**Background**
A public health service runs central stores that send small cartons of medical goods to its clinics. Staff walk the aisles and pick by hand, and night shifts are hard to fill. The service is tendering for mobile picking robots: a self-driving base with a six-axis collaborative arm that takes cartons from shelves and puts them into a tote on board. About 200 are to be built a year.

**Goals**
- Pick cartons of up to 1 kg that stand side by side, so that only the front face is free. The smallest face is 88 x 62 mm, with the carton 125 mm deep.
- Reach 800 mm from the arm's upright axis, at 0.9 to 1.3 m above the floor.
- Carry 5 kg at the arm's tool face, tool included, for later tools. Joints turn at 180°/s.
- Drive at 1.5 m/s, climb 5% ramps and cross 10 mm thresholds.
- Work three hours between charges.
- Let each site add readers and lamps to the body without drilling.

**Constraints**
- With the arm folded, turn round in a 1.2 m aisle. Base and body pass a 700 mm gate.
- Mass without goods at most 165 kg.
- Carry the stores' tote: 350 x 265 mm at the rim, 276 x 218 mm at the floor, 250 mm high, 10 kg full. Its rim is at most 1.2 m above the floor.
- Tool face to ISO 9409-1-50-4-M6. A sideways push of 150 N at the tool's end does no lasting harm.
- Arm sealed to IP54. People are detected on all sides, and stop buttons have two channels.
- Offer price at most €55,000, so about €30,000 to make.
- The maker has machine, sheet-metal, welding and electronics shops, and regular suppliers of castings, forgings, plastics, rubber, springs, extrusions and coatings.

## Design

## What the tasks ask in newtons

- **Shoulder.** With the cup at 800 mm, a carton's centre lies 62 mm further out. 5 kg there gives 49 N x 0.862 m = 42 Nm. I estimate the stretched arm's own links at 54 Nm, so the shoulder needs at most about 96 Nm.
- **Driving.** 148 kg plus a 10 kg tote on 5% asks for 1,550 N x 0.05 = 78 N. Rolling at 2% adds 31 N.
- **Ramp foot.** With casters 304 mm before and behind the drive wheels, the floor drops away by 304 x 0.05 / 2 = 7.6 mm under the drive.

## Three storeys, and what lost

The base holds battery and drives. A cabinet holds the arm's controller, and the deck above carries arm and tote. The controller is 423 mm high and puts the deck at 832 mm, with the shoulder at 921 mm and the tote's rim at 1,082 mm.

| Choice | Taken | Rejected | Why it loses |
|---|---|---|---|
| Drive axle | mid-length, four casters | at one end | turning circle 1.6 m, against 1.04 m |
| Drive wheels | on sprung arms | rigid | lose the floor at a ramp's foot |
| Joints | one module in two sizes | six large ones | motors and gears 4.1 kg heavier at the wrists add 33 Nm with the arm stretched; 129 Nm exceeds the shoulder's 115 |
| Grip | one suction cup | fingers | no gap between cartons |
| Air hose | outside the arm | through the joints | 6 mm hose and 2.8 mm wires need 8.8 mm; the small tube has 7 |
| Cabinet | slotted profile | welded sheet | sites would have to drill it |

The arm stands 256 mm behind the centre and the tote 252 mm in front of it. Two cross rails run under the arm's foot, so its bolts pull on the frame and not on the 10 mm deck alone.

## Keeping two wheels on the floor

Each gearmotor hangs on a 6 mm steel swing arm, 165 mm from its pivot. A spring presses 260 mm from the pivot with 160 N. That gives 160 x 260 / 165 = 252 N at the wheel, and the drive's weight brings it to about 300 N. At a friction of 0.6 the two wheels pull 360 N. The wheel moves 14 mm each way between stops.

The motors give 8 Nm rated: 8 / 0.0625 = 128 N per wheel, 256 N together against 109 N needed. At 1.5 m/s the wheels turn at 229 rpm.

An 8 mm steel plate carries everything. A folded tub below it holds the 10 kg battery 53 mm above the floor.

## One joint, two sizes

A cast tee holds a frameless motor, a 101:1 strain wave gear with crossed-roller output bearing, a brake and a round drive board. Wires run through a tube on the axis. At 180°/s the motor turns at 30 x 101 = 3,030 rpm.

| Axis | Needs | Rated / peak |
|---|---|---|
| Base turn | acceleration only on a level floor | 115 / 150 Nm |
| Shoulder | 96 Nm | 115 / 150 Nm |
| Elbow | about 50 Nm | 115 / 150 Nm |
| Wrists 1 and 2 | 15 Nm and more with 5 kg held level, 305 mm out | 14 / 28 Nm |
| Wrist 3 | little: the load lies on its axis | 14 / 28 Nm |

The large motor sets its rating: 1.43 Nm x 101 x 0.8 = 115 Nm. The small gear sets the wrists' 14 Nm.

A spring lifts a pin into a star wheel to brake. The star slips on its seat at 2.4 Nm or 0.25 Nm, which is 242 or 25 Nm at the output, so a catch at speed slips instead of stopping dead, and the load still holds. As 242 Nm is above the large joint's 150 Nm peak, its gear must be changed before such catches are tested.

Each joint's output couples through keyholes. A twist seats ten M4 screws, or eight M3. At 3.0 Nm an M4 pulls about 3,750 N, so friction holds 10 x 3,750 x 0.15 x 0.05 m = 281 Nm, against a peak of 150 and the brake's 242.

The links are tubes of 86 and 75 mm with 3 mm walls. At the forearm's bored end, the elbow brake's 242 Nm gives 242,000 / 9,990 = 24 MPa, tripled beside the pin hole, against a yield of 276.

## Holding a carton by its face

The cup seals on about 54 mm. At 0.6 bar it pulls 2,290 mm² x 0.06 = 137 N. With a friction of 0.5, 68 N holds a 10 N carton against sliding. Its 0.6 Nm of tilt meets 137 N x 0.027 m = 3.7 Nm.

## What 200 a year does to the processes

There are 600 joints of each size a year. That pays for lid moulds. For the housings, sand casting keeps tooling cheap, and its core forms the wire pocket.

| Pieces | Material | Process, and what it asks |
|---|---|---|
| Chassis plate, tub, walls, base brackets | S235 | laser, folding, welding; one thickness per piece |
| Swing arms | S235 | laser, one bent tab |
| Shell | ABS | thermoformed; sloping sides, openings routed |
| Skirts, panels | 5052 | laser, skirts folded |
| Posts and rails | 6063 | extruded stock, sawn square |
| Deck | 6061 | routed plate |
| Housings, elbow | A356 | sand-cast; bores machined |
| Output flanges | 7075 | turned, keyholes milled |
| Other flanges, tubes, sleeves, foot | 6061 | turned |
| Motor shafts | C45 | turned, journals ground |
| Lids | PC-ABS | injection-moulded, parted at the slanted rim |
| Seam rings | PTFE under NBR | cut from tube; moulded |
| Boards | FR4 | reflowed |

Bought: gearmotors, casters, scanners, battery, joint motors, gears, arm controller, pendant and cup. The arm controller is a ready 230 V unit with its safety board, so an inverter feeds it. That costs some battery energy and saves developing a controller.

## Seeing, stopping, and where cables run

Two 270° scanners hang at opposite corners and look out through the gap under the shell. One alone would leave a quarter unseen. Both stop buttons have two channels and stop base and arm.

Many base cables are tied to a slotted bridge beside the power board. In the arm, the wires are tied on both sides of each joint, except below the first, where the lead drops free to the controller's plug. Four bands grip the hose and leave free loops of 830, 420 and 800 mm.

## Building and opening it

1. Weld and coat the chassis; fit drives, casters, battery and electronics.
2. Fit skirts, wiring and shell.
3. Build the cabinet on four load posts, then fit its units and the deck. One side stays open.
4. Build the joints on the bench and couple the arm from the foot outward, plugging in each joint's wires as it goes on.
5. Close the lids, fit tool and hose, close the last panel.

A drive comes out from below once its side skirt is off and its leads are undone under the shell. To reach these leads or the battery, the cabinet lifts off after four bolts and four leads, and then the shell.

## Check against the brief

The gears required below before release are not yet in the model: it still has the present ones in both joint sizes.

| Target | Verdict |
|---|---|
| Reach 800 mm at 0.9 to 1.3 m | met: the wrist needs 726 mm from the shoulder, and the links give 817 |
| 1 kg cartons | met for holding force; on the 62 mm face the 60 mm cup has 1 mm to spare each side, so aiming is to be tested, once a camera for the shelf is added: the model's only one looks ahead at 255 mm |
| 5 kg at the tool face | missed for long level holds 305 mm out: wrists 1 and 2 exceed their rated 14 Nm, though not their peak. Before release the small joint must be redrawn with a larger gear; its motor already gives 0.25 x 101 x 0.8 = 20 Nm. The added weight must fit the shoulder's spare 115 - 96 = 19 Nm |
| 180°/s | missed for laden sideways downswings and for level sweeps with the laden arm stretched, which are capped at 90°/s; that stays open until ballast holds the casters down or the buyer, not yet asked, agrees; otherwise to be tested under load |
| 1.5 m/s, 5% ramp | met: 256 N against 109 N, 14 mm travel against 7.6 |
| 10 mm threshold | travel met: 10 mm of 14; grip to be tested, as the heavier rear casters may need some run-up |
| Three hours | to be tested: 960 Wh, with 78 W of standing load in the base and the arm's draw on top; 960 / 3 - 78 leaves 242 W on average for arm, drives, contactors and brakes |
| Additions without drilling | met: open slots in the frame |
| 1.2 m aisle, 700 mm gate | met: 1.04 m, and about 630 mm with the pendant |
| 165 kg | met by estimate: 148 kg |
| Tote, rim at most 1.2 m | met: 1,082 mm |
| Tool face | met: 63 mm face, 31.5 mm recess, four M6 and pin hole on 50 mm |
| 150 N sideways | tool stem met, about 210 MPa of 355; gears missed by the sums, and to be tested: the wrists see 36 Nm against a 28 Nm peak, and a downward push at 800 mm reach gives the shoulder up to about 174 Nm against 150; a held 5 kg adds 15 and 42 Nm. Before release both gears must be rated for these loads as rare peaks, the large one also for its brake's 242 Nm, which may make it bigger; a broken gear drops the arm. Tipping under this push stays open until ballast is worked out |
| IP54 | to be tested, once the foot's grommet, open to the vented cabinet, is closed round the lead |
| Detection all round, two-channel stops | met in layout; to be tested |
| €30,000 | not costed, so the €55,000 offer isn't shown either: quotes are to be gathered; served by two joint sizes, sand castings, a formed shell and bought units |

I accept these weak spots, except the first:

- With two joints near their limits, the hose bends on 7 to 9 mm where 18 is wanted. It may kink, so before release these joints' travel must be limited.
- The joint flanges centre the gear with 0.02 mm of play, so their spigots must be gauged.
- Changing the battery or a drive is slow, and takes a hoist for the upper 81 kg.

Tipping I don't accept: the casters are unsprung, so a laden sideways downswing must be stopped over about 1 s or the far ones lift a little, and in a power cut the brakes stop it sooner. A level sweep at 180°/s with 5 kg at 800 mm reach can lift them too: it pulls outward with 96 / 9.81 x 3.14² = 96 N at shoulder height, so 96 N x 0.921 m + 96 Nm = 184 Nm tips, and with 600 N on the drive wheels only (153 x 9.81 - 600) x 0.203 = 183 Nm holds the far casters down. So the arm controller's safety board caps both movements at 90°/s, though that slows picking. The sweep then pulls with 96 / 9.81 x 1.57² = 24 N and tips with 24 N x 0.921 m + 96 Nm = 118 Nm. That sum doesn't cover a brake catch in a sideways downswing: the star slips only at 242 Nm, above the 183 Nm that hold, so the far casters can still lift for a moment. Brake catches at this speed are to be tested before release, and the cap goes lower if the casters still lift. Nor is the 150 N push covered: at 1.3 m it tips with 150 x 1.3 + 96 = 291 Nm, above the 183 Nm that hold the far casters down, and the robot falls at about 153 x 9.81 x 0.203 = 305 Nm, so ballast must be worked out for it.

design.py (build123d, millimetres) builds the pieces and their assembly, and ends with product, the parts list, where each made piece names the folder of its shop programs. Its other words: bodies: what moves as one, the first standing still; joins: how the copies of a body hold; joints: a tree, each at 0 in the pose drawn; stops: copies that meet at the end of a range; couples: gears, screws, belts and cables; rolls: how it runs on the floor; springs: their two ends; order: each copy with the way it comes from, and how far; show: about six seconds of the product at work; along: threaded on before the wire is fixed; carries: the load of its use; yearly: how many are made in a year; spec: the ratings, loads, sizes and flows of such a product; drives: what moves each axis; tools: tool points with their payload; harnesses: wires and cables with their ends, holds and runs, cut to length. Part 1 of 4:

FILE: design.py
"""Mobile picking robot: a differential-drive base, a profile cabinet and a six-axis collaborative arm with a suction tool."""
from collections import namedtuple
from math import acos, asin, atan2, cos, degrees, hypot, radians, sin, tan
from types import SimpleNamespace

from build123d import *


# ---------------------------------------------------------------- sizes: base
BASE_L, BASE_W, BASE_H, BASE_CORNER = 890, 580, 352, 60
SHELL_RIM, SHELL_WALL = 205, 3.7
BODY_X, BODY_Y, SWELL, SWELL_L = 430, 275, 24, 175
SHELL_SIDE = [(BASE_CORNER, SHELL_RIM), (55, 309, 11), (31, 316, 20), (23, BASE_H, 11), (0, BASE_H)]
EYE_Z, EYE_Y, EYE_L, EYE_H = 255, 38, 46, 24
CLEARANCE = 50
PLATE_L, PLATE_W, PLATE_Z, PLATE_T = 846, 536, 155, 8  # chassis plate
PLATE_TOP = PLATE_Z + PLATE_T
STEEL_T, PANEL_T = 3, 2
EDGE_BREAK = 0.3  # cut edges of sheet that a hand meets are broken so far in their programs, and drawn square
TUB_L, TUB_W, TUB_BEND, MOTOR_GAP = 820, 190, 2 * STEEL_T, 86  # battery and motor bay
TUB_FLOOR = CLEARANCE + STEEL_T
POST_X, POST_D, POST_PEG = 250, 28, 16  # load posts
PAD_T, PAD_GAP, LINER_W, LOOSE = 6, 4, 4, 3  # foam pads free and squeezed, the battery's liner, and the room round battery and posts
WALL_TOP = BASE_H - SHELL_WALL - PAD_GAP
SKIRT_Y, SKIRT_X, LEDGE = BODY_Y, BODY_X, 30
SIDE_SKIRT, END_SKIRT = (338, 170), (182, 115)  # half lengths at the top and at the foot
WHEEL_D, WHEEL_W, TRACK, HUB_D, AXLE_D, KEY = 125, 32, 445, 101, 15, 5  # drive wheels
AXLE_Z = WHEEL_D / 2
MOTOR_FACE, MOTOR_Z, MOTOR_D, BRACKET_T = 192, 104, 70, 6
CASTER_X, CASTER_Y, TRAIL, CASTER_T = 304, 203, 38, 4
PIVOT_X, PIVOT_Z, PIVOT_T, BOSS_D, BOSS_L, PIVOT_D, FORK = 165, 72, 4, 28, 46, 16, 48.6  # swing arms of the drive wheels
PIVOT_WALL, PIVOT_PLAY = 2.5, 0.08  # the sleeve is ground under size, to run in the pressed-in bushes
PIVOT_Y = MOTOR_FACE + BRACKET_T / 2
SPRING_X, SPRING_Y, TAB_Z, GUIDE_D, GUIDE_L, STOP_WASHER = 95, 226, 84, 14, 95, 24  # their springs and lower stops
ARM_NOSE, TAB_W = 22, 35  # their ends at pivot and spring; under 300 long in all, they go into the tumbler
BUMP_X, BUMP_Z = 45, 137  # the corner that is their upper stop
WHEEL_SPRING_D, WHEEL_SPRING_WIRE, WHEEL_SPRING_L = 24, 2.5, PLATE_Z - TAB_Z - BRACKET_T
SERVICE_Y, SERVICE_Z, SERVICE_D, SERVICE_DEPTH = 45, 105, 22, 40  # main switch and charging socket in the rear skirt
BRIDGE_X, BRIDGE_H, TIE_PITCH = 118, 100, 15  # cable bridge and its slots for ties
SCANNER_X, SCANNER_Y, SCANNER_R = 384, 229, 50
SENSOR_X = 380
DUCT_X, DUCT_D = 206, 56  # cable way from base to cabinet

# ---------------------------------------------------------------- sizes: cabinet
CAB_L, CAB_W, CAB_H, BAR = 764, 458, 470, 40
CAB_TOP = BASE_H + CAB_H
RAIL_X, RAIL_Y = (CAB_L - BAR) / 2, (CAB_W - BAR) / 2
SLOT_W, SLOT_LIP, SLOT_DEPTH = 8.2, 4.3, 12.3  # slot 8 of the 40 series
GUSSET, GUSSET_T, GUSSET_PITCH = 116, 6, 38
PANEL_IN, PANEL_GAP, BLOCK_X, BLOCK_Y, BLOCK_H = 4, 1.5, 215, 105, 12
DECK_L, DECK_W, DECK_T, DECK_CORNER, DECK_SCREW_X = 780, 478, 10, 3, 316
DECK_CHAMFER = 0.5  # on the rim of both faces
DECK_TOP = CAB_TOP + DECK_T
FLOOR_Z, FLOOR_T, FLOOR_SCREW_X = BASE_H + BAR, 5, 150
FLOOR_TOP = FLOOR_Z + FLOOR_T
WINDOW = (-170, 162, 490, 751)
PENDANT_AT, PENDANT_LEAN, PENDANT_T = (-14, -285, 640), 22, 42
PENDANT_HOLE, PENDANT_HOLE_D, STOP_HOLE = (-25, 418), 22, (97, 455)
STOP_BOX_Y, STOP_BOX_Z = 35, 736
TOTE_X, TOTE_FLOOR, TOTE_RIM, TOTE_H, TOTE_WALL = -252, (218, 276), (262, 348), 250, 4
NEST_L, NEST_W, ANGLE, ANGLE_T = 226, 286, 25, 3
ARM_X = 256

# ---------------------------------------------------------------- sizes: arm
SHOULDER_H, UPPER_ARM, FOREARM, WRIST_ASIDE, TOOL_FACE = 89.2, 425, 392.25, 109.15, 82.3
POSE = {"base turn": -6, "shoulder": -105.2, "elbow": 85, "wrist 1": -103, "wrist 2": -86, "wrist 3": -45}
RATIO, EFFICIENCY = 101, 0.8
FOOT_D, FOOT_T, FOOT_PCD = 149, 14, 132
UPPER_D, FORE_D, SLEEVE_T = 86, 75, 5
TUBE_WALL, SEAT_WALL, TUBE_LAP, TUBE_PIN = 3, 2.5, 20, 3  # the tubes' wall as drawn and where it is bored for a bond, and the pin that clocks the bond
UPPER_SLEEVE, WRIST_SLEEVE, ELBOW_NECK = 9, 66, 66
BANDS = (122, 283)
SPIGOT_H, ALIGN_DEPTH = 5.5, 3  # coupling spigots
FIT, SPIGOT_FIT, GLUE, PRESS = 0.04, 0.09, 0.1, 0.02  # play of seats, spigots and bonds, and interference
CENTRING, PILOT_H = 0.02, 2.5  # H6/h5 seats that keep the wave generator within 0.02 of the gear's axis
PILLAR, BOARD_T, FLANGE_T = 14, 1.6, 3
LID_WALL, SEAL_T, SEAL_GAP, UNDERSIZE = 2.2, 3, 2, 1  # closed-cell lid seals free and squeezed, undersize of the flat rings
STAR_Z, STAR_T, PIN_STROKE, PIN_TAIL, COIL_H, SPRING_H = 3, 2, 3, 6.5, 13, 5  # brake
COIL_D, NOSE_D, NOSE_PITCH, NOSE_L, NOSE_NUT = 12, 8, 0.75, 2.5, 2  # its solenoid, with a threaded nose and a nut under the board
LIP, WAVE_T, RING_GAP = 1, 0.7, 1.8  # behind the bearings, and between the motor's code wheel and the board
MAGNET_Z, MAGNET_T, MAGNET_HUB, HUB_WALL, HUB_SCREW_Z = 1.5, 3, 7.5, 4, 5  # output encoder's ring above the board
HOLDER_Z, HOLDER_T, HOLDER_Y, HOLDER_H, HOLDER_TIE, HOLDER_PITCH = 10, 1.5, -2, 10, 6.5, 6  # bracket to which a joint's wires are tied
ADAPTER_D, ADAPTER_T, STEM_D, STEM_L, CUP_H, CUP_D = 70, 20, 12, 94, 46, 60
CARTON, CARTON_TURN = (88, 62, 125), 23

# A joint module lies along z with its lid up and its branch toward +x; "out" and "reach" lead to its two coupling faces.
LARGE = SimpleNamespace(
    name="Large", r=58, out=70, reach=66, wall=4, blend=10, flare=2, slant=15, rim=49, top=74,
    m=4, n=10, bolt_r=50, bolt_l=12, spigot=90, twist=11.5, washer=8.5, plate=4.5, gap=4, lip=2,
    gear_face=-60, gear_back=-20, gear_d=107, gear_t=12, nose=86, race=68, race_w=15, cup=62, pilot=70,  # size 25 gear
    gear_m=5, gear_n=8, gear_r=48, gear_l=25, out_m=5, out_r=26, out_l=12, hub=76, dish=66, centre=30,
    stator=85, stator_z=(-8, 18), rotor=50, bearing=(25, 37, 7), seat=28, bore=18, tube=(16, 13),
    pillar_r=48, pillars=(45, 135, 225, 315), star_r=24, ring=38, lead_r=36, window=(47, 24, -10, 40), pocket=42,
    window_plug=(30, 21), tube_plug=(0, 30), motor_plug=(21, -23.5), wrist_plug=(0, 41), loop_z=67, wire_bush=14, lid_pillar=12,
    disc=(25.5, 39.6, 0.5), discs=5, circlip=(23.9, 1.2), snap_ring=(38.2, 1.5), motor_nm=1.43, nm_per_amp=0.13, gear_nm=140, peak_nm=150)
SMALL = SimpleNamespace(
    name="Small", r=37.5, out=52, reach=42.65, wall=3.5, blend=7, flare=1.5, slant=22, rim=28.5, top=59,
    m=3, n=8, bolt_r=30.5, bolt_l=10, spigot=52, twist=15, washer=6.5, plate=3.5, gap=3, lip=1.5,
    gear_face=-45, gear_back=-19, gear_d=67, gear_t=8, nose=51, race=40, race_w=10, cup=36, pilot=42,  # size 14 gear
    gear_m=4, gear_n=6, gear_r=29.5, gear_l=20, out_m=3, out_r=14.5, out_l=8, hub=46, dish=38, centre=18,
    stator=50, stator_z=(-11.5, 7.5), rotor=29, bearing=(17, 26, 5), seat=19.5, bore=12, tube=(10, 7),
    pillar_r=29.5, pillars=(75, 180, 285), star_r=17, ring=25, lead_r=20.5, window=(28.5, 16, -8, 22), pocket=30,
    window_plug=(16.5, 14), tube_plug=(0, 18.5), motor_plug=(19.5, -17), loop_z=53, wire_bush=8, lid_pillar=8,
    disc=(17.3, 27.7, 0.4), discs=1, circlip=(16.2, 1), snap_ring=(27, 1.2), motor_nm=0.25, nm_per_amp=0.125, gear_nm=14, peak_nm=28)
for s in (LARGE, SMALL):
    s.mouth = -s.out + s.plate + s.gap
    s.room = s.r - s.wall
    s.shoulder = s.gear_back + FLANGE_T
    s.rear = s.stator_z[1] + 4
    s.floor = s.rear + FLANGE_T
    s.board = s.floor + PILLAR
    s.magnet = s.board + BOARD_T + MAGNET_Z
    s.holder = s.board + BOARD_T + HOLDER_Z
    s.boss = s.holder + HOLDER_T + s.lid_pillar
    s.ties = dict(tube=0, motor=s.room - 2 * HOLDER_PITCH, window=s.room - HOLDER_PITCH)
    s.bearing_z = (s.gear_back + PILOT_H + LIP, s.floor - LIP - WAVE_T - s.bearing[2])
    s.snap_z = s.bearing_z[0] + s.bearing[2]
    s.flats = s.gear_t - 0.5
    s.amps = round(s.motor_nm / s.nm_per_amp)
    s.rotor_z = (s.stator_z[0] + 4, s.stator_z[1] - 4)
    s.stack = s.discs * s.disc[2] + 0.2
    s.clip_z = s.floor + STAR_Z + STAR_T + s.stack
    s.ring_z = (s.clip_z + s.circlip[1], s.board - RING_GAP)
    s.pin_r = s.star_r + 2
    s.seam = (-s.out + s.lip, s.mouth + 2)
FOOT_H = SHOULDER_H - LARGE.out
ELBOW_STEP = LARGE.reach - WRIST_ASIDE + SMALL.out + SMALL.reach
TOOL_FLANGE = TOOL_FACE - SMALL.out
UPPER_TUBE = UPPER_ARM - 2 * (LARGE.reach + UPPER_SLEEVE)
FORE_TUBE = FOREARM - SMALL.reach - WRIST_SLEEVE - ELBOW_NECK

# ---------------------------------------------------------------- modelling helpers
X, Y, Z, DOWN = (1, 0, 0), (0, 1, 0), (0, 0, 1), (0, 0, -1)
CUT, KEEP = Mode.SUBTRACT, Mode.INTERSECT
PITCH = {3: 0.5, 4: 0.7, 5: 0.8, 6: 1, 8: 1.25, 10: 1, 12: 1.5, 22: 1}  # fine threads from M10
# kind: through, blind, tapped, tapped blind, reamed, reamed blind; head: (d,) is a countersink, (d, depth) a counterbore; fine: another pitch
Holes = namedtuple("Holes", "at way d depth kind head fine", defaults=("through", None, None))


def pitch(holes):
    return holes.fine or PITCH[holes.d]


def corners(points):
    """Each corner (u, v), (u, v, radius) or (u, v, -chamfer) of a closed outline as entry, middle of its arc, exit."""
    found = []
    for before, p, after in zip([points[-1], *points], points, [*points[1:], points[0]]):
        here, size = Vector(*p[:2]), p[2] if len(p) > 2 else 0
        a, b = (Vector(*before[:2]) - here).normalized(), (Vector(*after[:2]) - here).normalized()
        half = acos(max(-1, min(1, a.dot(b)))) / 2
        back = size / tan(half) if size > 0 else -size
        middle = here + (a + b).normalized() * (size / sin(half) - size) if size > 0 else None
        found.append((here + a * back, middle, here + b * back))
    return found


def outline(points, plane=Plane.XY):
    """A closed sketch through the corners."""
    found, edges = corners(points), []
    for (entry, middle, leave), following in zip(found, [*found[1:], found[0]]):
        if (leave - entry).length > 1e-6:
            edges.append(Edge.make_line(entry, leave) if middle is None else Edge.make_three_point_arc(entry, middle, leave))
        if (following[0] - leave).length > 1e-6:
            edges.append(Edge.make_line(leave, following[0]))
    return plane * Face(Wire(edges))


def half_section(points):
    """The sketch of a turned piece, from (radius, z) corners."""
    return outline(points, Plane.XZ)


def ring_section(bore, d, z0, z1, edge=0):
    return [(bore / 2, z0, -edge), (d / 2, z0, -edge), (d / 2, z1, -edge), (bore / 2, z1, -edge)]


def beside(path, t):
    """The path that runs t to the left of an open path, with concentric bends."""
    ways = [(Vector(*b[:2]) - Vector(*a[:2])).normalized() for a, b in zip(path, path[1:])]
    other = []
    for p, a, b in zip(path, [ways[0], *ways], [*ways, ways[-1]]):
        q = Vector(*p[:2]) + Vector(-a.Y - b.Y, a.X + b.X) * (t / (1 + a.dot(b)))
        other.append((q.X, q.Y, p[2] - t if a.cross(b).Z > 0 else p[2] + t) if len(p) > 2 else (q.X, q.Y))
    return other


def bent_section(path, t):
    """The side view of a bent sheet, in y and z."""
    return outline([*path, *reversed(beside(path, t))], Plane.YZ)


def polar(r, angle, *z):
    return (r * cos(radians(angle)), r * sin(radians(angle)), *z)


def bolt_circle(r, count, *z):
    return [polar(r, (k + 0.5) * 360 / count, *z) for k in range(count)]


def four(x, y, *z):
    return [(a, b, *z) for a in (-x, x) for b in (-y, y)]


def spot(frame, *point):
    return tuple((frame * Pos(*point)).position)


def heading(frame, way=Z):
    return tuple((frame * Pos(*way)).position - frame.position)


def facing(origin, x, z):
    return Plane(origin, x, z).location


def disc(d, z0, z1, at=((0, 0),), plane=Plane.XY, mode=Mode.ADD):
    """Extrudes circles from z0 to z1."""
    with BuildSketch(plane.offset(z0)) as sketch:
        with Locations(*at):
            Circle(d / 2)
    extrude(sketch.sketch, z1 - z0, mode=mode)


def block(length, width, z0, z1, r=0, at=((0, 0),), plane=Plane.XY, mode=Mode.ADD):
    """Extrudes rectangles with corner radius r from z0 to z1."""
    with BuildSketch(plane.offset(z0)) as sketch:
        with Locations(*at):
            RectangleRounded(length, width, r) if r else Rectangle(length, width)
    extrude(sketch.sketch, z1 - z0, mode=mode)


def hexagon(flats, z0, z1, mode=Mode.ADD):
    with BuildSketch(Plane.XY.offset(z0)) as sketch:
        RegularPolygon(flats / 2, 6, major_radius=False)
    extrude(sketch.sketch, z1 - z0, mode=mode)


def drill(*patterns):
    """Cuts hole patterns; a blind thread has its core hole two pitches deeper."""
    for h in patterns:
        r = h.d / 2
        side = [(r, 0)]
        if h.head:
            wide = h.head[0] / 2
            side = [(wide, 0), (wide, h.head[1]), (r, h.head[1])] if len(h.head) > 1 else [(wide, 0), (r, wide - r)]
        side.append((r, h.depth))
        if h.kind == "tapped blind":
            core = r - pitch(h) / 2
            side += [(core, h.depth), (core, h.depth + 2 * pitch(h))]
        cutter = Solid.revolve(half_section([(0, 0), *side, (0, side[-1][1])]), 360, Axis.Z)
        with Locations(*[Plane(p, z_dir=h.way) for p in h.at]):
            add(cutter, mode=CUT)


def seats(holes, frame=Pos(), lift=0):
    """Where the screws of a hole pattern stand."""
    sunk = holes.head[1] if holes.head and len(holes.head) > 1 else 0
    return [frame * Plane(p, z_dir=-Vector(holes.way)).location * Pos(0, 0, lift - sunk) for p in holes.at]


def matching(holes, frames, z):
    """The points at height z under a pattern of a piece that stands at these frames."""
    return [(*spot(f, *p)[:2], z) for f in frames for p in holes.at]


# ---------------------------------------------------------------- standard parts
def shank(d, length):
    return [(0, -length), (d / 2, -length, -min(0.12 * d, 0.6))]


def make_cap_screw(d, length):
    head, key = {3: (5.5, 2.5), 4: (7, 3), 5: (8.5, 4), 6: (10, 5), 8: (13, 6), 10: (16, 8)}[d]
    with BuildPart() as screw:
        revolve(half_section([*shank(d, length), (d / 2, 0), (head / 2, 0), (head / 2, d, -0.1 * d), (0, d)]), Axis.Z)
        hexagon(key, 0.45 * d, d, CUT)
    return screw.part


def make_button_screw(d, length):
    head, key = {3: (5.7, 2), 4: (7.6, 2.5), 5: (9.5, 3), 6: (10.5, 4), 8: (14, 5)}[d]
    crown = [(head / 2, 0), (head / 2, 0.08 * d), (0.42 * head, 0.35 * d, 0.6 * d), (0.22 * head, 0.55 * d), (0, 0.55 * d)]
    with BuildPart() as screw:
        revolve(half_section([*shank(d, length), (d / 2, 0), *crown]), Axis.Z)
        hexagon(key * 0.98, 0.22 * d, d, CUT)
    return screw.part


def make_countersunk_screw(d, length):
    with BuildPart() as screw:
        revolve(half_section([*shank(d, length), (d / 2, -0.62 * d), (1.12 * d, 0), (0, 0)]), Axis.Z)
        hexagon(0.625 * d, -0.44 * d, 0, CUT)
    return screw.part


def make_coupling_screw(s):
    """Hexagon screw with a captive washer."""
    flats, head, washer = {3: (5.5, 2, 0.5), 4: (7, 2.8, 0.8)}[s.m]
    with BuildPart() as screw:
        revolve(half_section([*shank(s.m, s.bolt_l), (s.m / 2, 0), (s.washer / 2, 0), (s.washer / 2, washer), (0, washer)]), Axis.Z)
        hexagon(flats, washer, washer + head)
    return screw.part


def make_set_screw(length):
    with BuildPart() as screw:
        revolve(half_section([*shank(3, length), (1.5, 0), (0, 0)]), Axis.Z)
        hexagon(1.5, -1.5, 0, CUT)
    return screw.part


def make_dowel(d, length):
    with BuildPart() as dowel:
        revolve(half_section([(0, 0), (d / 2, 0, -0.5), (d / 2, length, -0.5), (0, length)]), Axis.Z)
    return dowel.part


def make_ring(bore, d, height, edge=0):
    with BuildPart() as ring:
        revolve(half_section(ring_section(bore, d, 0, height, edge)), Axis.Z)
    return ring.part


def make_nut(d, flats, height, collar=0):
    with BuildPart() as nut:
        hexagon(flats, 0, height)
        if collar:
            disc(flats - 1.5, height, height + collar)
        disc(d, 0, height + collar, mode=CUT)
    return nut.part


def make_clinch_nut():
    with BuildPart() as nut:
        revolve(half_section([(2, -0.9), (2.7, -0.9), (2.7, 0), (3.95, 0), (3.95, 2, -0.3), (2, 2)]), Axis.Z)
    return nut.part


def make_bush(d, length):
    """Flanged polymer bush with a 1 mm wall, 0.08 over its seat d."""
    bore, seat = d / 2 - 0.95, d / 2 + 0.04
    with BuildPart() as bush:
        revolve(half_section([(bore, -length), (seat, -length, -0.3), (seat, 0), (d / 2 + 3, 0), (d / 2 + 3, 1), (bore, 1, 0.8)]), Axis.Z)
    return bush.part


def make_gland(thread, cable):
    r, height = thread / 2, 13 + 0.75 * thread
    with BuildPart() as gland:
        revolve(half_section([(0, -8), (r, -8, -0.6), (r, 5.5), (r + 2.5, 5.5), (r + 2.5, height, 4), (0, height)]), Axis.Z)
        hexagon(thread + 3, 0, 3.5)
        disc(cable, -8, height, mode=CUT)
    return gland.part


def make_pillar(height, stud):
    with BuildPart() as pillar:
        hexagon(5.5, 0, height)
        disc(3, -stud, 0)
        disc(3, height - 7, height, mode=CUT)
    return pillar.part


def make_grommet(bore, hole, sheet):
    r, lip = hole / 2, hole / 2 + 3
    with BuildPart() as grommet:
        revolve(half_section([(bore / 2, -2, 0.9), (lip, -2, 1.5), (lip, 0), (r, 0), (r, sheet), (lip, sheet), (lip, sheet + 2, 1.5), (bore / 2, sheet + 2, 0.9)]), Axis.Z)
    return grommet.part


# ---------------------------------------------------------------- arm: the joint module, in two sizes
def branch(s):
    """The coupling face of a module's branch, z outward."""
    return Pos(s.reach, 0, 0) * Rot(0, 90, 0)


def rim_plane(s, lift=0):
    """The slanted face between housing and lid."""
    return Plane((0, 0, s.rim), (cos(radians(s.slant)), 0, sin(radians(s.slant))), (-sin(radians(s.slant)), 0, cos(radians(s.slant)))).offset(lift)


def coupling_threads(s, face=Pos()):
    return Holes([spot(face, *p) for p in bolt_circle(s.bolt_r, s.n, 0)], heading(face, DOWN), s.m, s.bolt_l - s.plate + 2 * PITCH[s.m], "tapped blind")


def alignment_hole(s, face, r, d, depth, kind):
    angle = 720 / s.n
    return Holes([spot(face, *polar(r, angle, -ALIGN_DEPTH))], heading(face, polar(-1, angle, 0)), d, depth, kind)


def alignment_thread(s, face=Pos()):
    return alignment_hole(s, face, s.r, 3, s.r - s.spigot / 2 + 0.5, "tapped")


def gear_holes(s, z, depth):
    return Holes(bolt_circle(s.gear_r, s.gear_n, z), Z, s.gear_m + 0.5, depth)


def gear_threads(s):
    return Holes(bolt_circle(s.gear_r, s.gear_n, s.shoulder), Z, s.gear_m, s.gear_l - s.gear_t - FLANGE_T + 1.5, "tapped blind")


def pillar_points(s, *z):
    return [polar(s.pillar_r, a, *z) for a in s.pillars]


def pillar_threads(s):
    return Holes(pillar_points(s, s.rear), DOWN, 3, 6, "tapped blind")


def housing_bores(s):
    """From the gear's mouth to the electronics room: (diameter, from, to)."""
    return [(2 * s.room, s.mouth, s.shoulder), (s.stator, s.shoulder, s.stator_z[1]), (s.stator - 4, s.stator_z[1], s.rear), (2 * s.room, s.rear, s.top)]


def tee(s):
    """Barrel and branch with the blend between them, longer than the housing at all three ends."""
    with BuildPart() as body:
        Cylinder(s.r, 4 * s.r, rotation=(0, 0, 180))
        with Locations(Plane.YZ):
            Cone(s.r - s.flare, s.r + s.flare, 2 * s.reach, align=(Align.CENTER, Align.CENTER, Align.MIN), rotation=(0, 0, 90))
        fillet(body.edges().filter_by(GeomType.BSPLINE), s.blend)
    return body.part


def cable_way(s, end):
    """The cored pocket in the branch, and the window that leads from it to the lid."""
    back, width, low, high = s.window
    with BuildPart() as way:
        disc(s.spigot - 3, s.pocket, end, plane=Plane.YZ)
        disc(2 * s.r, -s.r, s.r, mode=CUT)
        block(width, high - low, back, end, 4, [(0, (low + high) / 2)], Plane.YZ)
    return way.part


def housing(s):
    with BuildPart() as body:
        add(tee(s))
        split(bisect_by=rim_plane(s), keep=Keep.BOTTOM)
        split(bisect_by=Plane.YZ.offset(s.reach), keep=Keep.BOTTOM)
        split(bisect_by=Plane.XY.offset(s.seam[1]), keep=Keep.TOP)
        disc(2 * s.r - 4, s.mouth, s.seam[1])  # seat of the slide ring
        for d, z0, z1 in housing_bores(s):
            disc(d, z0, z1, mode=CUT)
        add(cable_way(s, s.reach), mode=CUT)
        drill(Holes([(s.reach, 0, 0)], (-1, 0, 0), s.spigot, SPIGOT_H + 0.5, "blind", (s.spigot + 0.8,)))
        drill(Holes([(0, 0, s.shoulder)], Z, s.stator, 1, "blind", (s.stator + 0.8,)))
        drill(coupling_threads(s, branch(s)), alignment_thread(s, branch(s)), gear_threads(s), pillar_threads(s))
    return body.part


def lid_dome(s, wall=0):
    """The lid's outside, or with a wall its inside, reaching below the rim."""
    side = [(s.r + 0.6, s.top - 60), (s.r - 0.8, s.top - 2.5, 8), (s.r / 2, s.top, 100), (0, s.top)]
    with BuildPart() as dome:
        points = beside(side, wall)
        revolve(half_section([(0, points[0][1]), *points]), Axis.Z)
    return dome.part


def lid_bosses(s):
    with BuildPart() as bosses:
        with Locations(*pillar_points(s, s.boss)):
            Cone(4.6, 5, 20, align=(Align.CENTER, Align.CENTER, Align.MIN))
        for angle in s.pillars:  # each boss runs into the wall
            extrude(outline([(-1.2, s.boss), (1.2, s.boss), (1.5, s.boss + 20), (-1.5, s.boss + 20)], Plane(polar(s.pillar_r, angle, 0), polar(1, angle + 90, 0), polar(1, angle, 0))), 10, polar(1, angle, 0))
    return bosses.part


def lid_pockets(s):
    with BuildPart() as pockets:
        with Locations(*pillar_points(s, s.boss + 2.5)):
            Cone(3.1, 3.5, 20, align=(Align.CENTER, Align.CENTER, Align.MIN))
        disc(3.4, s.boss, s.boss + 2.5, pillar_points(s))
    return pockets.part


def lid_outside(s):
    with BuildPart() as body:
        add(lid_dome(s))
        split(bisect_by=rim_plane(s, SEAL_GAP), keep=Keep.TOP)
        with BuildSketch(Plane((0, 0, s.rim + SEAL_GAP / cos(radians(s.slant))), rim_plane(s).x_dir, rim_plane(s).z_dir)):
            Ellipse((s.r + 1) / cos(radians(s.slant)), s.r + 1)
        extrude(amount=2.5, dir=Z)  # bead round the rim
        add(lid_pockets(s), mode=CUT)
    return body.part


def lid_inside(s):
    with BuildPart() as room:
        add(lid_dome(s, LID_WALL))
        add(lid_bosses(s), mode=CUT)
    return room.part


def lid(s):
    with BuildPart() as body:
        add(lid_outside(s))
        add(lid_inside(s), mode=CUT)
    return body.part


def lid_seal(s):
    stretch = 1 / cos(radians(s.slant))
    with BuildPart() as seal:
        with BuildSketch():
            Ellipse(s.r * stretch, s.r)
            Ellipse(s.room * stretch, s.room, mode=CUT)
        extrude(amount=SEAL_T)
    return seal.part


def output_flange_section(s):
    face, back, spigot, floor = -s.out, -s.out + s.plate, (s.spigot - SPIGOT_FIT) / 2, s.gear_face - s.plate
    return [(s.wire_bush / 2, floor, -0.3), (s.dish / 2, floor), (s.dish / 2, face, -1), (spigot - 3, face), (spigot - 3, face - SPIGOT_H, -0.5), (spigot, face - SPIGOT_H, -0.5),
            (spigot, face), (s.r, face, -0.3), (s.r, s.seam[0]), (s.r - 2.1, s.seam[0]), (s.r - 2.1, back), (s.hub / 2, back), (s.hub / 2, s.gear_face, -0.5),
            ((s.centre - FIT) / 2, s.gear_face), ((s.centre - FIT) / 2, s.gear_face + 8, -0.5), ((s.tube[0] + GLUE) / 2, s.gear_face + 8, -0.5),
            ((s.tube[0] + GLUE) / 2, s.gear_face), (s.wire_bush / 2, s.gear_face)]


def output_holes(s):
    return Holes(bolt_circle(s.out_r, s.gear_n, s.gear_face - s.plate), Z, s.out_m + 0.4, s.plate)


def spigot_hole(s, face, depth=3.5):
    return alignment_hole(s, face, s.spigot / 2, 3.1, depth, "through")


def keyholes(s, z):
    """The screw heads pass the round ends, and a twist brings the shanks to the ends of the slots."""
    with BuildSketch(Plane.XY.offset(z)) as sketch:
        for k in range(s.n):
            angle = (k + 0.5) * 360 / s.n
            SlotArc(Edge.make_three_point_arc(*(polar(s.bolt_r, angle + f * s.twist) for f in (0, 0.5, 1))), s.m + 0.4)
            with Locations(polar(s.bolt_r, angle + s.twist)):
                Circle(s.washer / 2 + 0.25)
    return sketch.sketch


def output_flange(s):
    with BuildPart() as flange:
        revolve(half_section(output_flange_section(s)), Axis.Z)
        extrude(keyholes(s, -s.out), s.plate, Z, mode=CUT)
        drill(output_holes(s), spigot_hole(s, Pos(0, 0, -s.out)))
    return flange.part


def front_flange_section(s):
    """The front bearing lies between a lip and a snap ring, and takes the wave generator's thrust both ways."""
    seat, z0, recess = (s.bearing[1] - PRESS / 2) / 2, s.bearing_z[0], s.gear_back + PILOT_H  # bearing seat M6
    z1, spigot, boss = s.snap_z + 2 * s.snap_ring[1], (s.stator - CENTRING) / 2, s.bearing[1] / 2 + 2.5
    return [(seat - 1.5, recess), (s.pilot / 2, recess), (s.pilot / 2, s.gear_back, -0.3), (s.gear_d / 2, s.gear_back, -0.3), (s.gear_d / 2, s.shoulder, -0.5),
            (spigot, s.shoulder), (spigot, s.shoulder + 3, -0.5), (boss, s.shoulder + 3), (boss, z1, -0.3), (seat, z1, -0.3), (seat, z0), (seat - 1.5, z0)]


def snap_groove(s):
    return s.snap_ring[0], s.snap_z, s.snap_z + s.snap_ring[1] + FIT


def front_flange(s):
    with BuildPart() as flange:
        revolve(half_section(front_flange_section(s)), Axis.Z)
        disc(*snap_groove(s), mode=CUT)
        drill(gear_holes(s, s.gear_back, FLANGE_T))
    return flange.part


def snap_ring(s):
    d, t = s.snap_ring
    with BuildPart() as ring:
        revolve(half_section(ring_section(d - 3 * t, d, 0, t)), Axis.Z)
        block(d / 2, d / 5, 0, t, at=[(d / 2, 0)], mode=CUT)
    return ring.part


def rear_flange_section(s):
    """The rear bearing floats in its seat against a wave washer."""
    seat, z0, spigot = (s.bearing[1] + FIT / 2) / 2, s.bearing_z[1], (s.stator - 4 - CENTRING) / 2
    return [(seat, z0, -0.4), (seat + 3, z0, -0.3), (seat + 3, s.rear - 2.5), (spigot, s.rear - 2.5, -0.5), (spigot, s.rear), (s.room - 0.5, s.rear, -0.5),
            (s.room - 0.5, s.floor, -0.3), (seat - 2.5, s.floor), (seat - 2.5, s.floor - LIP), (seat, s.floor - LIP)]


def rear_flange_holes(s):
    return Holes(pillar_points(s, s.floor), DOWN, 3.4, FLANGE_T)


def pin_guide(s):
    """Takes the side load of the brake pin's tail."""
    return Holes([(-s.pin_r, 0, s.floor)], DOWN, 4, FLANGE_T + 2.5, head=(4.8,))


def lead_notch(s):
    """Way for the motor's leads and the arm's wires past the rear flange."""
    half = s.window[1] / 2
    return [(s.r + 5, half), (s.lead_r - 3, half, 4), (s.lead_r - 3, -half, 4), (s.r + 5, -half)]


def rear_flange(s):
    with BuildPart() as flange:
        revolve(half_section(rear_flange_section(s)), Axis.Z)
        extrude(outline(lead_notch(s)), s.floor, Z, mode=CUT)
        drill(rear_flange_holes(s), pin_guide(s))
    return flange.part


def motor_shaft_section(s, stock=0):
    journal, z0, z1 = s.bearing[0] / 2 + 0.005 + stock, s.gear_back - s.gear_t, s.ring_z[1]  # bearing seats k5
    front, collar = s.snap_z, s.rotor_z[1]
    return [(s.bore / 2, z0, -0.3), (journal, z0, -0.5), (journal, front), ((s.seat - FIT) / 2, front, -0.3), ((s.seat - FIT) / 2, collar), (s.seat / 2 + 1.5, collar),
            (s.seat / 2 + 1.5, collar + 1.5), (s.seat / 2, collar + 1.5), (s.seat / 2, s.bearing_z[1]), (journal, s.bearing_z[1]), (journal, z1, -0.5), (s.bore / 2, z1, -0.3)]


def circlip_groove(s):
    return s.circlip[0], s.clip_z - 0.1, s.ring_z[0]


def motor_shaft(s):
    root, z0, z1 = circlip_groove(s)
    with BuildPart() as shaft:
        revolve(half_section(motor_shaft_section(s)), Axis.Z)
        revolve(half_section(ring_section(root, s.seat, z0, z1)), Axis.Z, mode=CUT)
        flats = [(0, side * (s.bearing[0] / 2 + 1)) for side in (-1, 1)]  # two flats drive the wave generator
        block(s.seat, 4, 0, s.flats, at=flats, plane=Plane.XY.offset(s.gear_back - s.gear_t), mode=CUT)
    return shaft.part


def brake_hub_section(s):
    bore, neck, rim, low, top = s.bearing[0] / 2 - 0.015, s.seat / 2, s.disc[1] / 2, -LIP - WAVE_T, STAR_Z + STAR_T - 0.2
    return [(bore, low, -0.3), (neck, low), (neck, STAR_Z - 2), (rim, STAR_Z - 2, -0.3), (rim, STAR_Z, -0.3), (neck, STAR_Z), (neck, top, -0.3), (bore, top)]


def brake_hub(s):
    with BuildPart() as hub:
        revolve(half_section(brake_hub_section(s)), Axis.Z)
    return hub.part


def star_wheel(s):
    with BuildPart() as star:
        with BuildSketch():
            Circle(s.star_r - 3)
            for angle in (30, 90, 150):
                RectangleRounded(2 * s.star_r - 0.2, 4, 1, rotation=angle)
            Circle(s.seat / 2 + 0.15, mode=CUT)
        extrude(amount=STAR_T)
    return star.part


def disc_springs(s):
    """They press the star wheel on its hub with 550 N (large) or 80 N (small); it slips at 2.4 or 0.25 Nm, well over what the laden arm asks."""
    bore, d, t = s.disc
    with BuildPart() as cone:  # nested discs are one cone, drawn 0.04 into star wheel and circlip
        revolve(half_section([(d / 2, -0.04), (d / 2, s.discs * t - 0.04), (bore / 2, s.stack + 0.04), (bore / 2, s.stack + 0.04 - s.discs * t)]), Axis.Z)
    return cone.part


def circlip(s):
    (root, t), eye = s.circlip, s.circlip[0] / 2 + 2.4
    with BuildPart() as clip:
        disc(root + 4.6, 0, t, [(-0.6, 0)])
        disc(4, 0, t, [(eye, -3), (eye, 3)])
        disc(1.8, 0, t, [(eye, -3), (eye, 3)], mode=CUT)
        disc(root, 0, t, mode=CUT)
        block(10, 1.6, 0, t, at=[(eye, 0)], mode=CUT)
    return clip.part


def wave_washer(s):
    """Preloads the motor's bearings with about 30 N."""
    d = s.bearing[1] - 0.6
    with BuildPart() as washer:  # its three waves are pads, each drawn 0.1 into the face that it presses
        disc(d, WAVE_T / 2 - 0.15, WAVE_T / 2 + 0.15)
        for start, z0, z1 in ((0, -0.1, WAVE_T / 2), (60, WAVE_T / 2, WAVE_T + 0.1)):
            with BuildSketch(Plane.XY.offset(z0)):
                with PolarLocations(d / 2, 3, start):
                    Rectangle(d / 2, 4)
                Circle(d / 2, mode=KEEP)
            extrude(amount=z1 - z0)
        disc(d - 5, -1, 1, mode=CUT)
    return washer.part


PLUNGER_Z = PILLAR - NOSE_L - PIN_STROKE - 1
PIN_TOP = PLUNGER_Z + 6
BRAKE_PIN = [(0, -PIN_TAIL), (1.8, -PIN_TAIL, -0.5), (1.8, 0), (4, 0, -0.3), (4, STAR_Z - 0.5, -0.3), (1.5 + PRESS, STAR_Z - 0.5), (1.5 + PRESS, PIN_TOP, -0.3), (0, PIN_TOP)]
CLIP_Z = PILLAR + BOARD_T + COIL_H + SPRING_H


def make_brake_pin():
    """Its collar rises into the path of the star wheel when the solenoid lets go."""
    with BuildPart() as pin:
        revolve(half_section(BRAKE_PIN), Axis.Z)
    return pin.part


def make_solenoid():
    with BuildPart() as coil:
        revolve(half_section([(2.55, -NOSE_L), (NOSE_D / 2, -NOSE_L, -0.4), (NOSE_D / 2, BOARD_T), (COIL_D / 2, BOARD_T), (COIL_D / 2, BOARD_T + COIL_H, -0.5),
                              (2.55, BOARD_T + COIL_H)]), Axis.Z)
    return coil.part


def make_plunger():
    with BuildPart() as plunger:
        revolve(half_section([(0, PIN_TOP), (1.5, PIN_TOP), (1.5, PLUNGER_Z), (3.5, PLUNGER_Z), (3.5, PLUNGER_Z + 1), (2.5, PLUNGER_Z + 1), (2.5, CLIP_Z - 0.05), (2, CLIP_Z - 0.05),
                              (2, CLIP_Z + 0.7), (2.5, CLIP_Z + 0.7), (2.5, CLIP_Z + 2, -0.3), (0, CLIP_Z + 2)]), Axis.Z)
    return plunger.part


def make_plunger_clip():
    with BuildPart() as clip:
        revolve(half_section(ring_section(4, 9, 0, 0.7)), Axis.Z)
        block(5, 3.2, 0, 0.7, at=[(2.5, 0)], mode=CUT)
    return clip.part


def make_brake_spring():
    return make_ring(5.7, 6.5, SPRING_H)


def drive_board(s):
    with BuildPart() as board:
        with BuildSketch():
            Circle(s.room - 0.6)
            Circle(s.tube[0] / 2 + 1, mode=CUT)
            with Locations((s.room, 0)):
                RectangleRounded(20, s.window[1], 3, mode=CUT)
            with Locations((-s.pin_r, 0)):
                Circle(NOSE_D / 2 + 0.1, mode=CUT)
            with Locations(*pillar_points(s)):
                Circle(1.6, mode=CUT)
        extrude(amount=BOARD_T)
    return board.part


def cable_tube_section(s):
    return ring_section(s.tube[1], s.tube[0], 0, s.magnet + MAGNET_HUB - s.gear_face, 0.3)


def cable_tube(s):
    with BuildPart() as tube:
        revolve(half_section(cable_tube_section(s)), Axis.Z)
    return tube.part


def tail_bush(s):
    """Slit clip bush in the drive board. It steadies the cable tube, which turns at 30 rpm at most and passes the motor shaft with 1 mm all round."""
    bore, seat, neck = s.tube[0] / 2 + 0.1, s.tube[0] / 2 + 1, BOARD_T + 0.1
    with BuildPart() as bush:
        revolve(half_section([(bore, -0.6, -0.3), (seat + 1.5, -0.6), (seat + 1.5, 0), (seat, 0), (seat, neck), (seat + 0.35, neck), (seat - 0.2, neck + 0.8), (bore, neck + 0.8)]), Axis.Z)
        block(6, 2.5, -1, neck + 1, at=[(seat, 0)], mode=CUT)
    return bush.part


def hub_thread(s):
    return Holes([(s.tube[0] / 2 + HUB_WALL, 0, HUB_SCREW_Z)], (-1, 0, 0), 3, HUB_WALL + 0.5, "tapped")


def output_encoder_ring(s):
    """The only magnet near the board; a set screw holds its hub, so that the joint comes apart again."""
    bore, hub, rim = (s.tube[0] + GLUE) / 2, s.tube[0] / 2 + HUB_WALL, s.tube[0] / 2 + 5.5
    with BuildPart() as ring:
        revolve(half_section([(bore, 0, -0.3), (rim, 0, -0.3), (rim, MAGNET_T, -0.3), (hub, MAGNET_T), (hub, MAGNET_HUB, -0.3), (bore, MAGNET_HUB)]), Axis.Z)
        drill(hub_thread(s))
    return ring.part


def wire_holder_path(s):
    return [(-s.room, 0), (HOLDER_Y, 0, 2 * HOLDER_T), (HOLDER_Y, HOLDER_H)]


def wire_holder(s):
    """An open ring on the pillars, with an upright comb. Its ties keep one bundle on the tube's axis, and twist and pull off all three plugs."""
    first, last, half = s.pillars[0], s.pillars[-1], HOLDER_PITCH
    with BuildPart() as holder:
        extrude(bent_section(wire_holder_path(s), HOLDER_T), half, both=True)
        disc(2 * s.pillar_r, 0, HOLDER_H, mode=KEEP)
        with BuildSketch():
            SlotArc(Edge.make_three_point_arc(*(polar(s.pillar_r, angle) for angle in (first, 180, last))), 7)
        extrude(amount=HOLDER_T)
        disc(3.2, 0, HOLDER_T, pillar_points(s), mode=CUT)
        comb, foot, end = Plane.XZ.offset(-HOLDER_Y), 2 * HOLDER_TIE - HOLDER_H + 0.2, s.room - 0.5
        extrude(outline([(0, foot), (end, foot, 1), (end, HOLDER_H, 1), (0, HOLDER_H)], comb), HOLDER_T, (0, -1, 0))
        slots = sorted({x + side * HOLDER_PITCH / 2 for x in s.ties.values() for side in (-1, 1)})
        block(2, 3, 0, HOLDER_T, 0.5, [(x, HOLDER_TIE) for x in slots], comb, CUT)
    return holder.part


def slide_ring(s):
    return make_ring(2 * s.r - 4, 2 * s.r - 2, s.seam[1] - s.seam[0] - 0.3)


def flat_ring(s):
    # Its bore is drawn as moulded, and its outside as stretched on the slide ring
    return make_ring(2 * s.r - 2 - UNDERSIZE, 2 * s.r + 0.6, s.seam[1] - s.seam[0] - 0.3)


def bearing_ring(s, outer):
    """A ring of a sealed ball bearing; balls and seals go with the outer one."""
    bore, d, w = s.bearing
    land, rim = bore / 2 + (d - bore) / 6 + 0.05 * outer, d / 2 if outer else bore / 2
    race = [(land, w), (land, 0.7 * w), (land - 0.6, w / 2), (land, 0.3 * w), (land, 0)]
    with BuildPart() as ring:
        revolve(half_section([(rim, 0, -0.3), (rim, w, -0.3), *race]), Axis.Z)
    return ring.part


def circular_spline(s):
    """Fixed part of the gear unit: toothed ring and outer ring of the crossed-roller bearing."""
    ring, race, pilot, top = s.gear_back - s.gear_t, s.gear_face + s.race_w, (s.pilot - CENTRING / 2) / 2, s.gear_back + PILOT_H - 0.1
    with BuildPart() as spline:
        revolve(half_section([(s.race / 2 + 0.03, s.gear_face + 1), (s.nose / 2, s.gear_face + 1, -0.5), (s.nose / 2, ring), (s.gear_d / 2, ring, -0.3), (s.gear_d / 2, s.gear_back, -0.3),
                              (pilot, s.gear_back), (pilot, top, -0.3), (s.cup / 2 + 0.1, top), (s.cup / 2 + 0.1, ring),
                              (s.cup / 2 + 1, ring), (s.cup / 2 + 1, race + 0.05), (s.race / 2 + 0.03, race + 0.05)]), Axis.Z)
        drill(gear_holes(s, ring, s.gear_t))
    return spline.part


def flexspline_threads(s):
    return Holes(bolt_circle(s.out_r, s.gear_n, s.gear_face), Z, s.out_m, s.out_l - s.plate + 2, "tapped blind")


def flexspline(s):
    """Output of the gear unit: inner bearing ring and the thin toothed cup."""
    race = s.gear_face + s.race_w
    with BuildPart() as cup:
        revolve(half_section([(s.centre / 2, s.gear_face, -0.5), (s.race / 2, s.gear_face, -0.3), (s.race / 2, race), (s.cup / 2, race), (s.cup / 2, s.gear_back - 0.5),
                              (s.cup / 2 - 0.5, s.gear_back - 0.5), (s.cup / 2 - 0.5, race), (s.centre / 2, race)]), Axis.Z)
        drill(flexspline_threads(s))
    return cup.part


def wave_generator(s):
    with BuildPart() as cam:
        disc(s.cup - 1.2, 0, s.gear_t - 1)
        with BuildSketch():
            Circle(s.bearing[0] / 2 - 0.005)
            Rectangle(s.seat, s.bearing[0] - 2 + 0.06, mode=KEEP)
        extrude(amount=s.gear_t, mode=CUT)
        revolve(half_section(ring_section(s.bearing[0] - 0.01, s.seat, s.gear_t - 1, s.gear_t + PILOT_H + LIP)), Axis.Z)  # its hub holds the bearing's inner ring
    return cam.part


def stator(s):
    """Lamination stack with potted end turns."""
    z0, z1 = s.stator_z
    bore = s.rotor / 2 + 0.5
    with BuildPart() as stack:
        revolve(half_section([(bore + 1, z0, 1.5), (s.stator / 2 - 1.5, z0, 1.5), (s.stator / 2 - 1.5, z0 + 4), ((s.stator - FIT) / 2, z0 + 4), ((s.stator - FIT) / 2, z1, -0.5),
                              (bore + 1, z1, 1.5), (bore + 1, z1 - 4), (bore, z1 - 4), (bore, z0 + 4), (bore + 1, z0 + 4)]), Axis.Z)
        with BuildSketch(Plane.XY.offset(z0)):
            with PolarLocations(bore, 18):
                Rectangle(1.6, 1.5)
        extrude(amount=z1 - z0, mode=CUT)
    return stack.part


def rotor(s):
    """Steel ring with sixteen magnets."""
    with BuildPart() as magnets:
        with BuildSketch(Plane.XY.offset(s.rotor_z[0])):
            Circle(s.rotor / 2)
            with PolarLocations(s.rotor / 2, 16):
                Rectangle(3, 0.8, mode=CUT)
        extrude(amount=s.rotor_z[1] - s.rotor_z[0])
        drill(Holes([(0, 0, s.rotor_z[1])], DOWN, s.seat, 30, head=(s.seat + 1,)))
    return magnets.part


def make_large_housing():
    return housing(LARGE)


def make_large_lid():
    return lid(LARGE)


def make_large_lid_seal():
    return lid_seal(LARGE)


def make_large_output_flange():
    return output_flange(LARGE)


def make_large_front_flange():
    return front_flange(LARGE)


def make_large_rear_flange():
    return rear_flange(LARGE)


def make_large_motor_shaft():
    return motor_shaft(LARGE)


def make_large_brake_hub():
    return brake_hub(LARGE)


def make_large_star_wheel():
    return star_wheel(LARGE)


def make_large_cable_tube():
    return cable_tube(LARGE)


def make_large_drive_board():
    return drive_board(LARGE)


def make_large_wire_holder():
    return wire_holder(LARGE)


def make_large_slide_ring():
    return slide_ring(LARGE)


def make_large_flat_ring():
    return flat_ring(LARGE)


def make_small_housing():
    return housing(SMALL)


def make_small_lid():
    return lid(SMALL)


def make_small_lid_seal():
    return lid_seal(SMALL)


def make_small_output_flange():
    return output_flange(SMALL)


def make_small_front_flange():
    return front_flange(SMALL)


def make_small_rear_flange():
    return rear_flange(SMALL)


def make_small_motor_shaft():
    return motor_shaft(SMALL)


def make_small_brake_hub():
    return brake_hub(SMALL)


def make_small_star_wheel():
    return star_wheel(SMALL)


def make_small_cable_tube():
    return cable_tube(SMALL)


def make_small_drive_board():
    return drive_board(SMALL)


def make_small_wire_holder():
    return wire_holder(SMALL)


def make_small_slide_ring():
    return slide_ring(SMALL)


def make_small_flat_ring():
    return flat_ring(SMALL)


# ---------------------------------------------------------------- arm: foot, tubes, elbow, tool
FOOT = [(30, 0, -1), (FOOT_D / 2, 0, -0.5), (FOOT_D / 2, FOOT_T, 3), (LARGE.r, FOOT_T, 0.5), (LARGE.r, FOOT_H, -0.3), (LARGE.spigot / 2, FOOT_H, -0.5), (LARGE.spigot / 2, 4), (30, 4, -1)]
FOOT_FACE = Pos(0, 0, FOOT_H)
FOOT_HOLES = Holes(bolt_circle(FOOT_PCD / 2, 4, FOOT_T), DOWN, 8.5, FOOT_T)
FOOT_DOWELS = Holes([(0, side * FOOT_PCD / 2, FOOT_T) for side in (-1, 1)], DOWN, 8.03, FOOT_T, "reamed")


def make_foot():
    with BuildPart() as foot:
        revolve(half_section(FOOT), Axis.Z)
        drill(FOOT_HOLES, FOOT_DOWELS, coupling_threads(LARGE, FOOT_FACE), alignment_thread(LARGE, FOOT_FACE))
    return foot.part


def tube_spigot(d, z):
    """The end of a sleeve that is bonded into a tube, from its shoulder round to its bore."""
    r = (d - GLUE) / 2 - SEAT_WALL
    return [(d / 2, z), (r, z), (r, z + TUBE_LAP, -0.8), (d / 2 - 2 * TUBE_WALL, z + TUBE_LAP, -0.5)]


def spigot_pin(d, z, face=Pos()):
    return Holes([spot(face, d / 2 - SEAT_WALL, 0, z + TUBE_LAP / 2)], heading(face, (-1, 0, 0)), TUBE_PIN, 2 * TUBE_WALL, "reamed")


def tube_pins(d, length):
    return Holes([(d / 2, 0, z) for z in (TUBE_LAP / 2, length - TUBE_LAP / 2)], (-1, 0, 0), TUBE_PIN - PRESS, TUBE_WALL, "reamed")


def arm_tube_section(d, length):
    seat, deep = d / 2 - SEAT_WALL, TUBE_LAP + 1
    end = [(d / 2 - TUBE_WALL, deep), (seat, deep), (seat, 0, -0.4), (d / 2, 0, -0.4)]
    return [*end, *[(r, length - z, *edge) for r, z, *edge in reversed(end)]]


def arm_tube(d, length):
    with BuildPart() as tube:
        revolve(half_section(arm_tube_section(d, length)), Axis.Z)
        drill(tube_pins(d, length))
    return tube.part


UPPER_SLEEVE_SECTION = [(UPPER_D / 2 - 2 * TUBE_WALL, -SPIGOT_H, -1), ((LARGE.spigot - SPIGOT_FIT) / 2, -SPIGOT_H, -0.5), ((LARGE.spigot - SPIGOT_FIT) / 2, 0), (LARGE.r, 0, -0.3),
                        (LARGE.r, SLEEVE_T, 2), (UPPER_D / 2, SLEEVE_T, 2), *tube_spigot(UPPER_D, UPPER_SLEEVE)]
UPPER_SLEEVE_HOLES = Holes(bolt_circle(LARGE.bolt_r, LARGE.n, SLEEVE_T), DOWN, 4.5, SLEEVE_T, head=(9,))
UPPER_SLEEVE_PINS = [spigot_hole(LARGE, Pos(), 8.5), spigot_pin(UPPER_D, UPPER_SLEEVE)]


def make_upper_sleeve():
    with BuildPart() as sleeve:
        revolve(half_section(UPPER_SLEEVE_SECTION), Axis.Z)
        drill(UPPER_SLEEVE_HOLES, *UPPER_SLEEVE_PINS)
    return sleeve.part


def make_upper_tube():
    return arm_tube(UPPER_D, UPPER_TUBE)


def make_forearm_tube():
    return arm_tube(FORE_D, FORE_TUBE)


WRIST_BORE = SMALL.spigot / 2 - 3
WRIST_SLEEVE_SECTION = [(WRIST_BORE, -SPIGOT_H, -0.5), ((SMALL.spigot - SPIGOT_FIT) / 2, -SPIGOT_H, -0.5), ((SMALL.spigot - SPIGOT_FIT) / 2, 0), (FORE_D / 2, 0, -0.3),
                        *tube_spigot(FORE_D, WRIST_SLEEVE), (FORE_D / 2 - 2 * TUBE_WALL, 16), (WRIST_BORE, 11)]
# Grooves as (diameter, from, to): the seat of the seam's rings, and the room for the screw heads.
WRIST_GROOVES = [(FORE_D - 4, SMALL.lip, SMALL.seam[1] + SMALL.out), (SMALL.spigot + 1, SMALL.plate, SMALL.plate + SMALL.gap + 1)]
WRIST_SLEEVE_PINS = [spigot_hole(SMALL, Pos()), spigot_pin(FORE_D, WRIST_SLEEVE, Rot(0, 0, 180))]


def make_wrist_sleeve():
    with BuildPart() as sleeve:
        revolve(half_section(WRIST_SLEEVE_SECTION), Axis.Z)
        for d, z0, z1 in WRIST_GROOVES:
            revolve(half_section(ring_section(d, FORE_D + 2, z0, z1)), Axis.Z, mode=CUT)
        extrude(keyholes(SMALL, 0), SMALL.plate, Z, mode=CUT)
        drill(*WRIST_SLEEVE_PINS)
    return sleeve.part


# The elbow's sections fan round its throat: (angle, x and z of the throat, diameter, wall).
ELBOW_ROWS = [(0, 58, -6, 116, 14.5), (10, 58.1, -7.2, 117, 10), (22, 58.4, -8.5, 119, 5.5), (34, 59, -9.7, 118, 5), (46, 59.9, -10.8, 112, 5),
              (58, 61, -11.8, 101, 5), (70, 62.4, -12.5, 90, 5), (80, 64, -13, 82.5, 6), (90, ELBOW_NECK, 38.5 - ELBOW_STEP, 77, 8.5)]
ELBOW_END = Plane((ELBOW_NECK, 0, -ELBOW_STEP), Y, X)
ELBOW_SPIGOT, FORE_TUBE_AT = FORE_D - 2 * SEAT_WALL - GLUE, ELBOW_END.location * Rot(0, 0, -90)
ELBOW_PIN = spigot_pin(FORE_D, 0, FORE_TUBE_AT)


def elbow_bend(hollow=False):
    with BuildPart() as bend:
        for angle, x, z, d, wall in ELBOW_ROWS:
            across = Vector(cos(radians(angle)), 0, sin(radians(angle)))
            with BuildSketch(Plane(Vector(x, 0, z) - across * (d / 2), across, (-across.Z, 0, across.X))):
                Circle(d / 2 - wall * hollow)
        loft()
    return bend.part

def make_elbow():
    with BuildPart() as elbow:
        add(elbow_bend())
        disc(2 * LARGE.r, ELBOW_ROWS[0][2], 0)
        disc(ELBOW_SPIGOT, 0, TUBE_LAP, plane=ELBOW_END)
        chamfer(elbow.edges().filter_by(GeomType.CIRCLE).sort_by(Axis.X)[-1], 0.4)
        add(elbow_bend(hollow=True), mode=CUT)
        disc(ELBOW_ROWS[-1][3] - 2 * ELBOW_ROWS[-1][4], 0, TUBE_LAP, plane=ELBOW_END, mode=CUT)
        drill(Holes([(0, 0, 0)], DOWN, LARGE.spigot, SPIGOT_H + 1, "blind", (LARGE.spigot + 0.8,)))
        drill(coupling_threads(LARGE), alignment_thread(LARGE), ELBOW_PIN)
    return elbow.part


# Tool face to ISO 9409-1-50-4-M6: 63 outside, recess 31.5 H7, four M6 and a 6 H7 pin hole on a circle of 50.
TOOL_D, TOOL_RECESS, TOOL_PCD = 63, 31.5, 50
TOOL_LEDGE, SPACER_T, TOOL_PLUG, TOOL_TIE = -16, 0.8, (-14, 6), (1, 1.3)  # seat of the tool board, its plug for the socket and its tie for the arm's wires
TOOL_FLANGE_SECTION = [(0, 6 - TOOL_FLANGE), (TOOL_RECESS / 2, 6 - TOOL_FLANGE), (TOOL_RECESS / 2, -TOOL_FLANGE, -0.5), (TOOL_D / 2, -TOOL_FLANGE, -0.5), (TOOL_D / 2, 3 - TOOL_FLANGE),
                       (SMALL.r, 3 - TOOL_FLANGE, -1.5), (SMALL.r, 0, -0.3), (SMALL.spigot / 2, 0, -0.5), (SMALL.spigot / 2, TOOL_LEDGE), (18, TOOL_LEDGE), (18, TOOL_LEDGE - 3), (0, TOOL_LEDGE - 3)]
TOOL_THREADS = Holes(bolt_circle(TOOL_PCD / 2, 4, -TOOL_FLANGE), Z, 6, 9, "tapped blind")
TOOL_DOWEL = Holes([(-TOOL_PCD / 2, 0, -TOOL_FLANGE)], Z, 6, 6, "reamed blind")
SOCKET_L = 11
TOOL_SOCKET = Holes([(0, SMALL.r, -11)], (0, -1, 0), 8, 12.5, "tapped", (12, 0.6), fine=1)  # M8 x 1 connector to IEC 61076-2-104, on a spot face
TOOL_BOARD_THREADS = Holes([polar(21, angle, TOOL_LEDGE) for angle in (0, 115, 245)], DOWN, 3, 6.5, "tapped blind")


def make_tool_board():
    with BuildPart() as board:
        disc(SMALL.spigot - 1.6, 0, BOARD_T)
        disc(3.2, 0, BOARD_T, [p[:2] for p in TOOL_BOARD_THREADS.at], mode=CUT)
        disc(2.8, 0, BOARD_T, [(TOOL_TIE[0], TOOL_TIE[1] + side * 3) for side in (-1, 1)], mode=CUT)
    return board.part


def make_tool_flange():
    with BuildPart() as flange:
        revolve(half_section(TOOL_FLANGE_SECTION), Axis.Z)
        drill(coupling_threads(SMALL), alignment_thread(SMALL), TOOL_THREADS, TOOL_DOWEL, TOOL_SOCKET, TOOL_BOARD_THREADS)
    return flange.part


def make_tool_socket():
    with BuildPart() as socket:
        disc(TOOL_SOCKET.d, -SOCKET_L, 7)
        hexagon(10, 0, 2)
        disc(5.5, 3, 7, mode=CUT)
    return socket.part


ADAPTER = [(0, -4), ((TOOL_RECESS - FIT) / 2, -4, -0.5), ((TOOL_RECESS - FIT) / 2, 0), (ADAPTER_D / 2, 0, -1), (ADAPTER_D / 2, ADAPTER_T, -2), (0, ADAPTER_T)]
ADAPTER_HOLES = Holes(bolt_circle(TOOL_PCD / 2, 4, ADAPTER_T), DOWN, 6.6, ADAPTER_T, head=(11, ADAPTER_T - 9))
ADAPTER_DOWEL = Holes([(-TOOL_PCD / 2, 0, ADAPTER_T)], DOWN, 6 - PRESS, ADAPTER_T, "reamed")
STEM_THREAD = Holes([(0, 0, ADAPTER_T)], DOWN, STEM_D, 14.5, "tapped blind")
HOSE_PORT = Holes([(0, -ADAPTER_D / 2, 7.5)], Y, 5, 6.5, "tapped blind", (12, 0.6))  # M5 pneumatic port, spot-faced for the fitting's gasket
AIR_WAY = Holes(HOSE_PORT.at, Y, 3.5, ADAPTER_D / 2 - 2, "blind")


def make_tool_adapter():
    with BuildPart() as adapter:
        revolve(half_section(ADAPTER), Axis.Z)
        drill(ADAPTER_HOLES, ADAPTER_DOWEL, STEM_THREAD, HOSE_PORT, AIR_WAY)
    return adapter.part


STEM_IN, STEM_END, STEM_BORE, CUP_THREAD = 10.5, 13, 4, 10  # both threads are made tight with sealant
STEM = [(STEM_BORE / 2, -STEM_IN), (STEM_D / 2, -STEM_IN, -1), (STEM_D / 2, STEM_L, -0.3), (CUP_THREAD / 2, STEM_L), (CUP_THREAD / 2, STEM_L + STEM_END, -0.7),
        (STEM_BORE / 2, STEM_L + STEM_END)]
STEM_RELIEF = (8.4, STEM_L, STEM_L + 2)


def make_tool_stem():
    root, z0, z1 = STEM_RELIEF
    with BuildPart() as stem:
        revolve(half_section(STEM), Axis.Z)
        revolve(half_section(ring_section(root, CUP_THREAD + 1, z0, z1)), Axis.Z, mode=CUT)
    return stem.part


def make_cup_fitting():
    with BuildPart() as fitting:
        hexagon(14, 0, 24)
        revolve(half_section([(0, 24), (4.5, 24), (4.5, 29), (6, 29), (4.5, 33), (0, 33)]), Axis.Z)
        disc(CUP_THREAD, 0, STEM_END + 2, mode=CUT)
        disc(4, 0, 33, mode=CUT)
    return fitting.part


def make_suction_cup():
    r = CUP_D / 2
    with BuildPart() as cup:
        revolve(half_section([(4.5, 24), (9, 24, 1), (9, 33, 3), (r - 6, 37, 8), (r, CUP_H - 2), (r, CUP_H), (r - 3, CUP_H), (r - 8, 41, 5), (4.5, 38), (4.5, 33), (6, 29), (4.5, 29)]), Axis.Z)
    return cup.part


OUTLET_H, OUTLET_L = 13, 16  # the hose clears the wrist, and the forearm when the tool swings past it
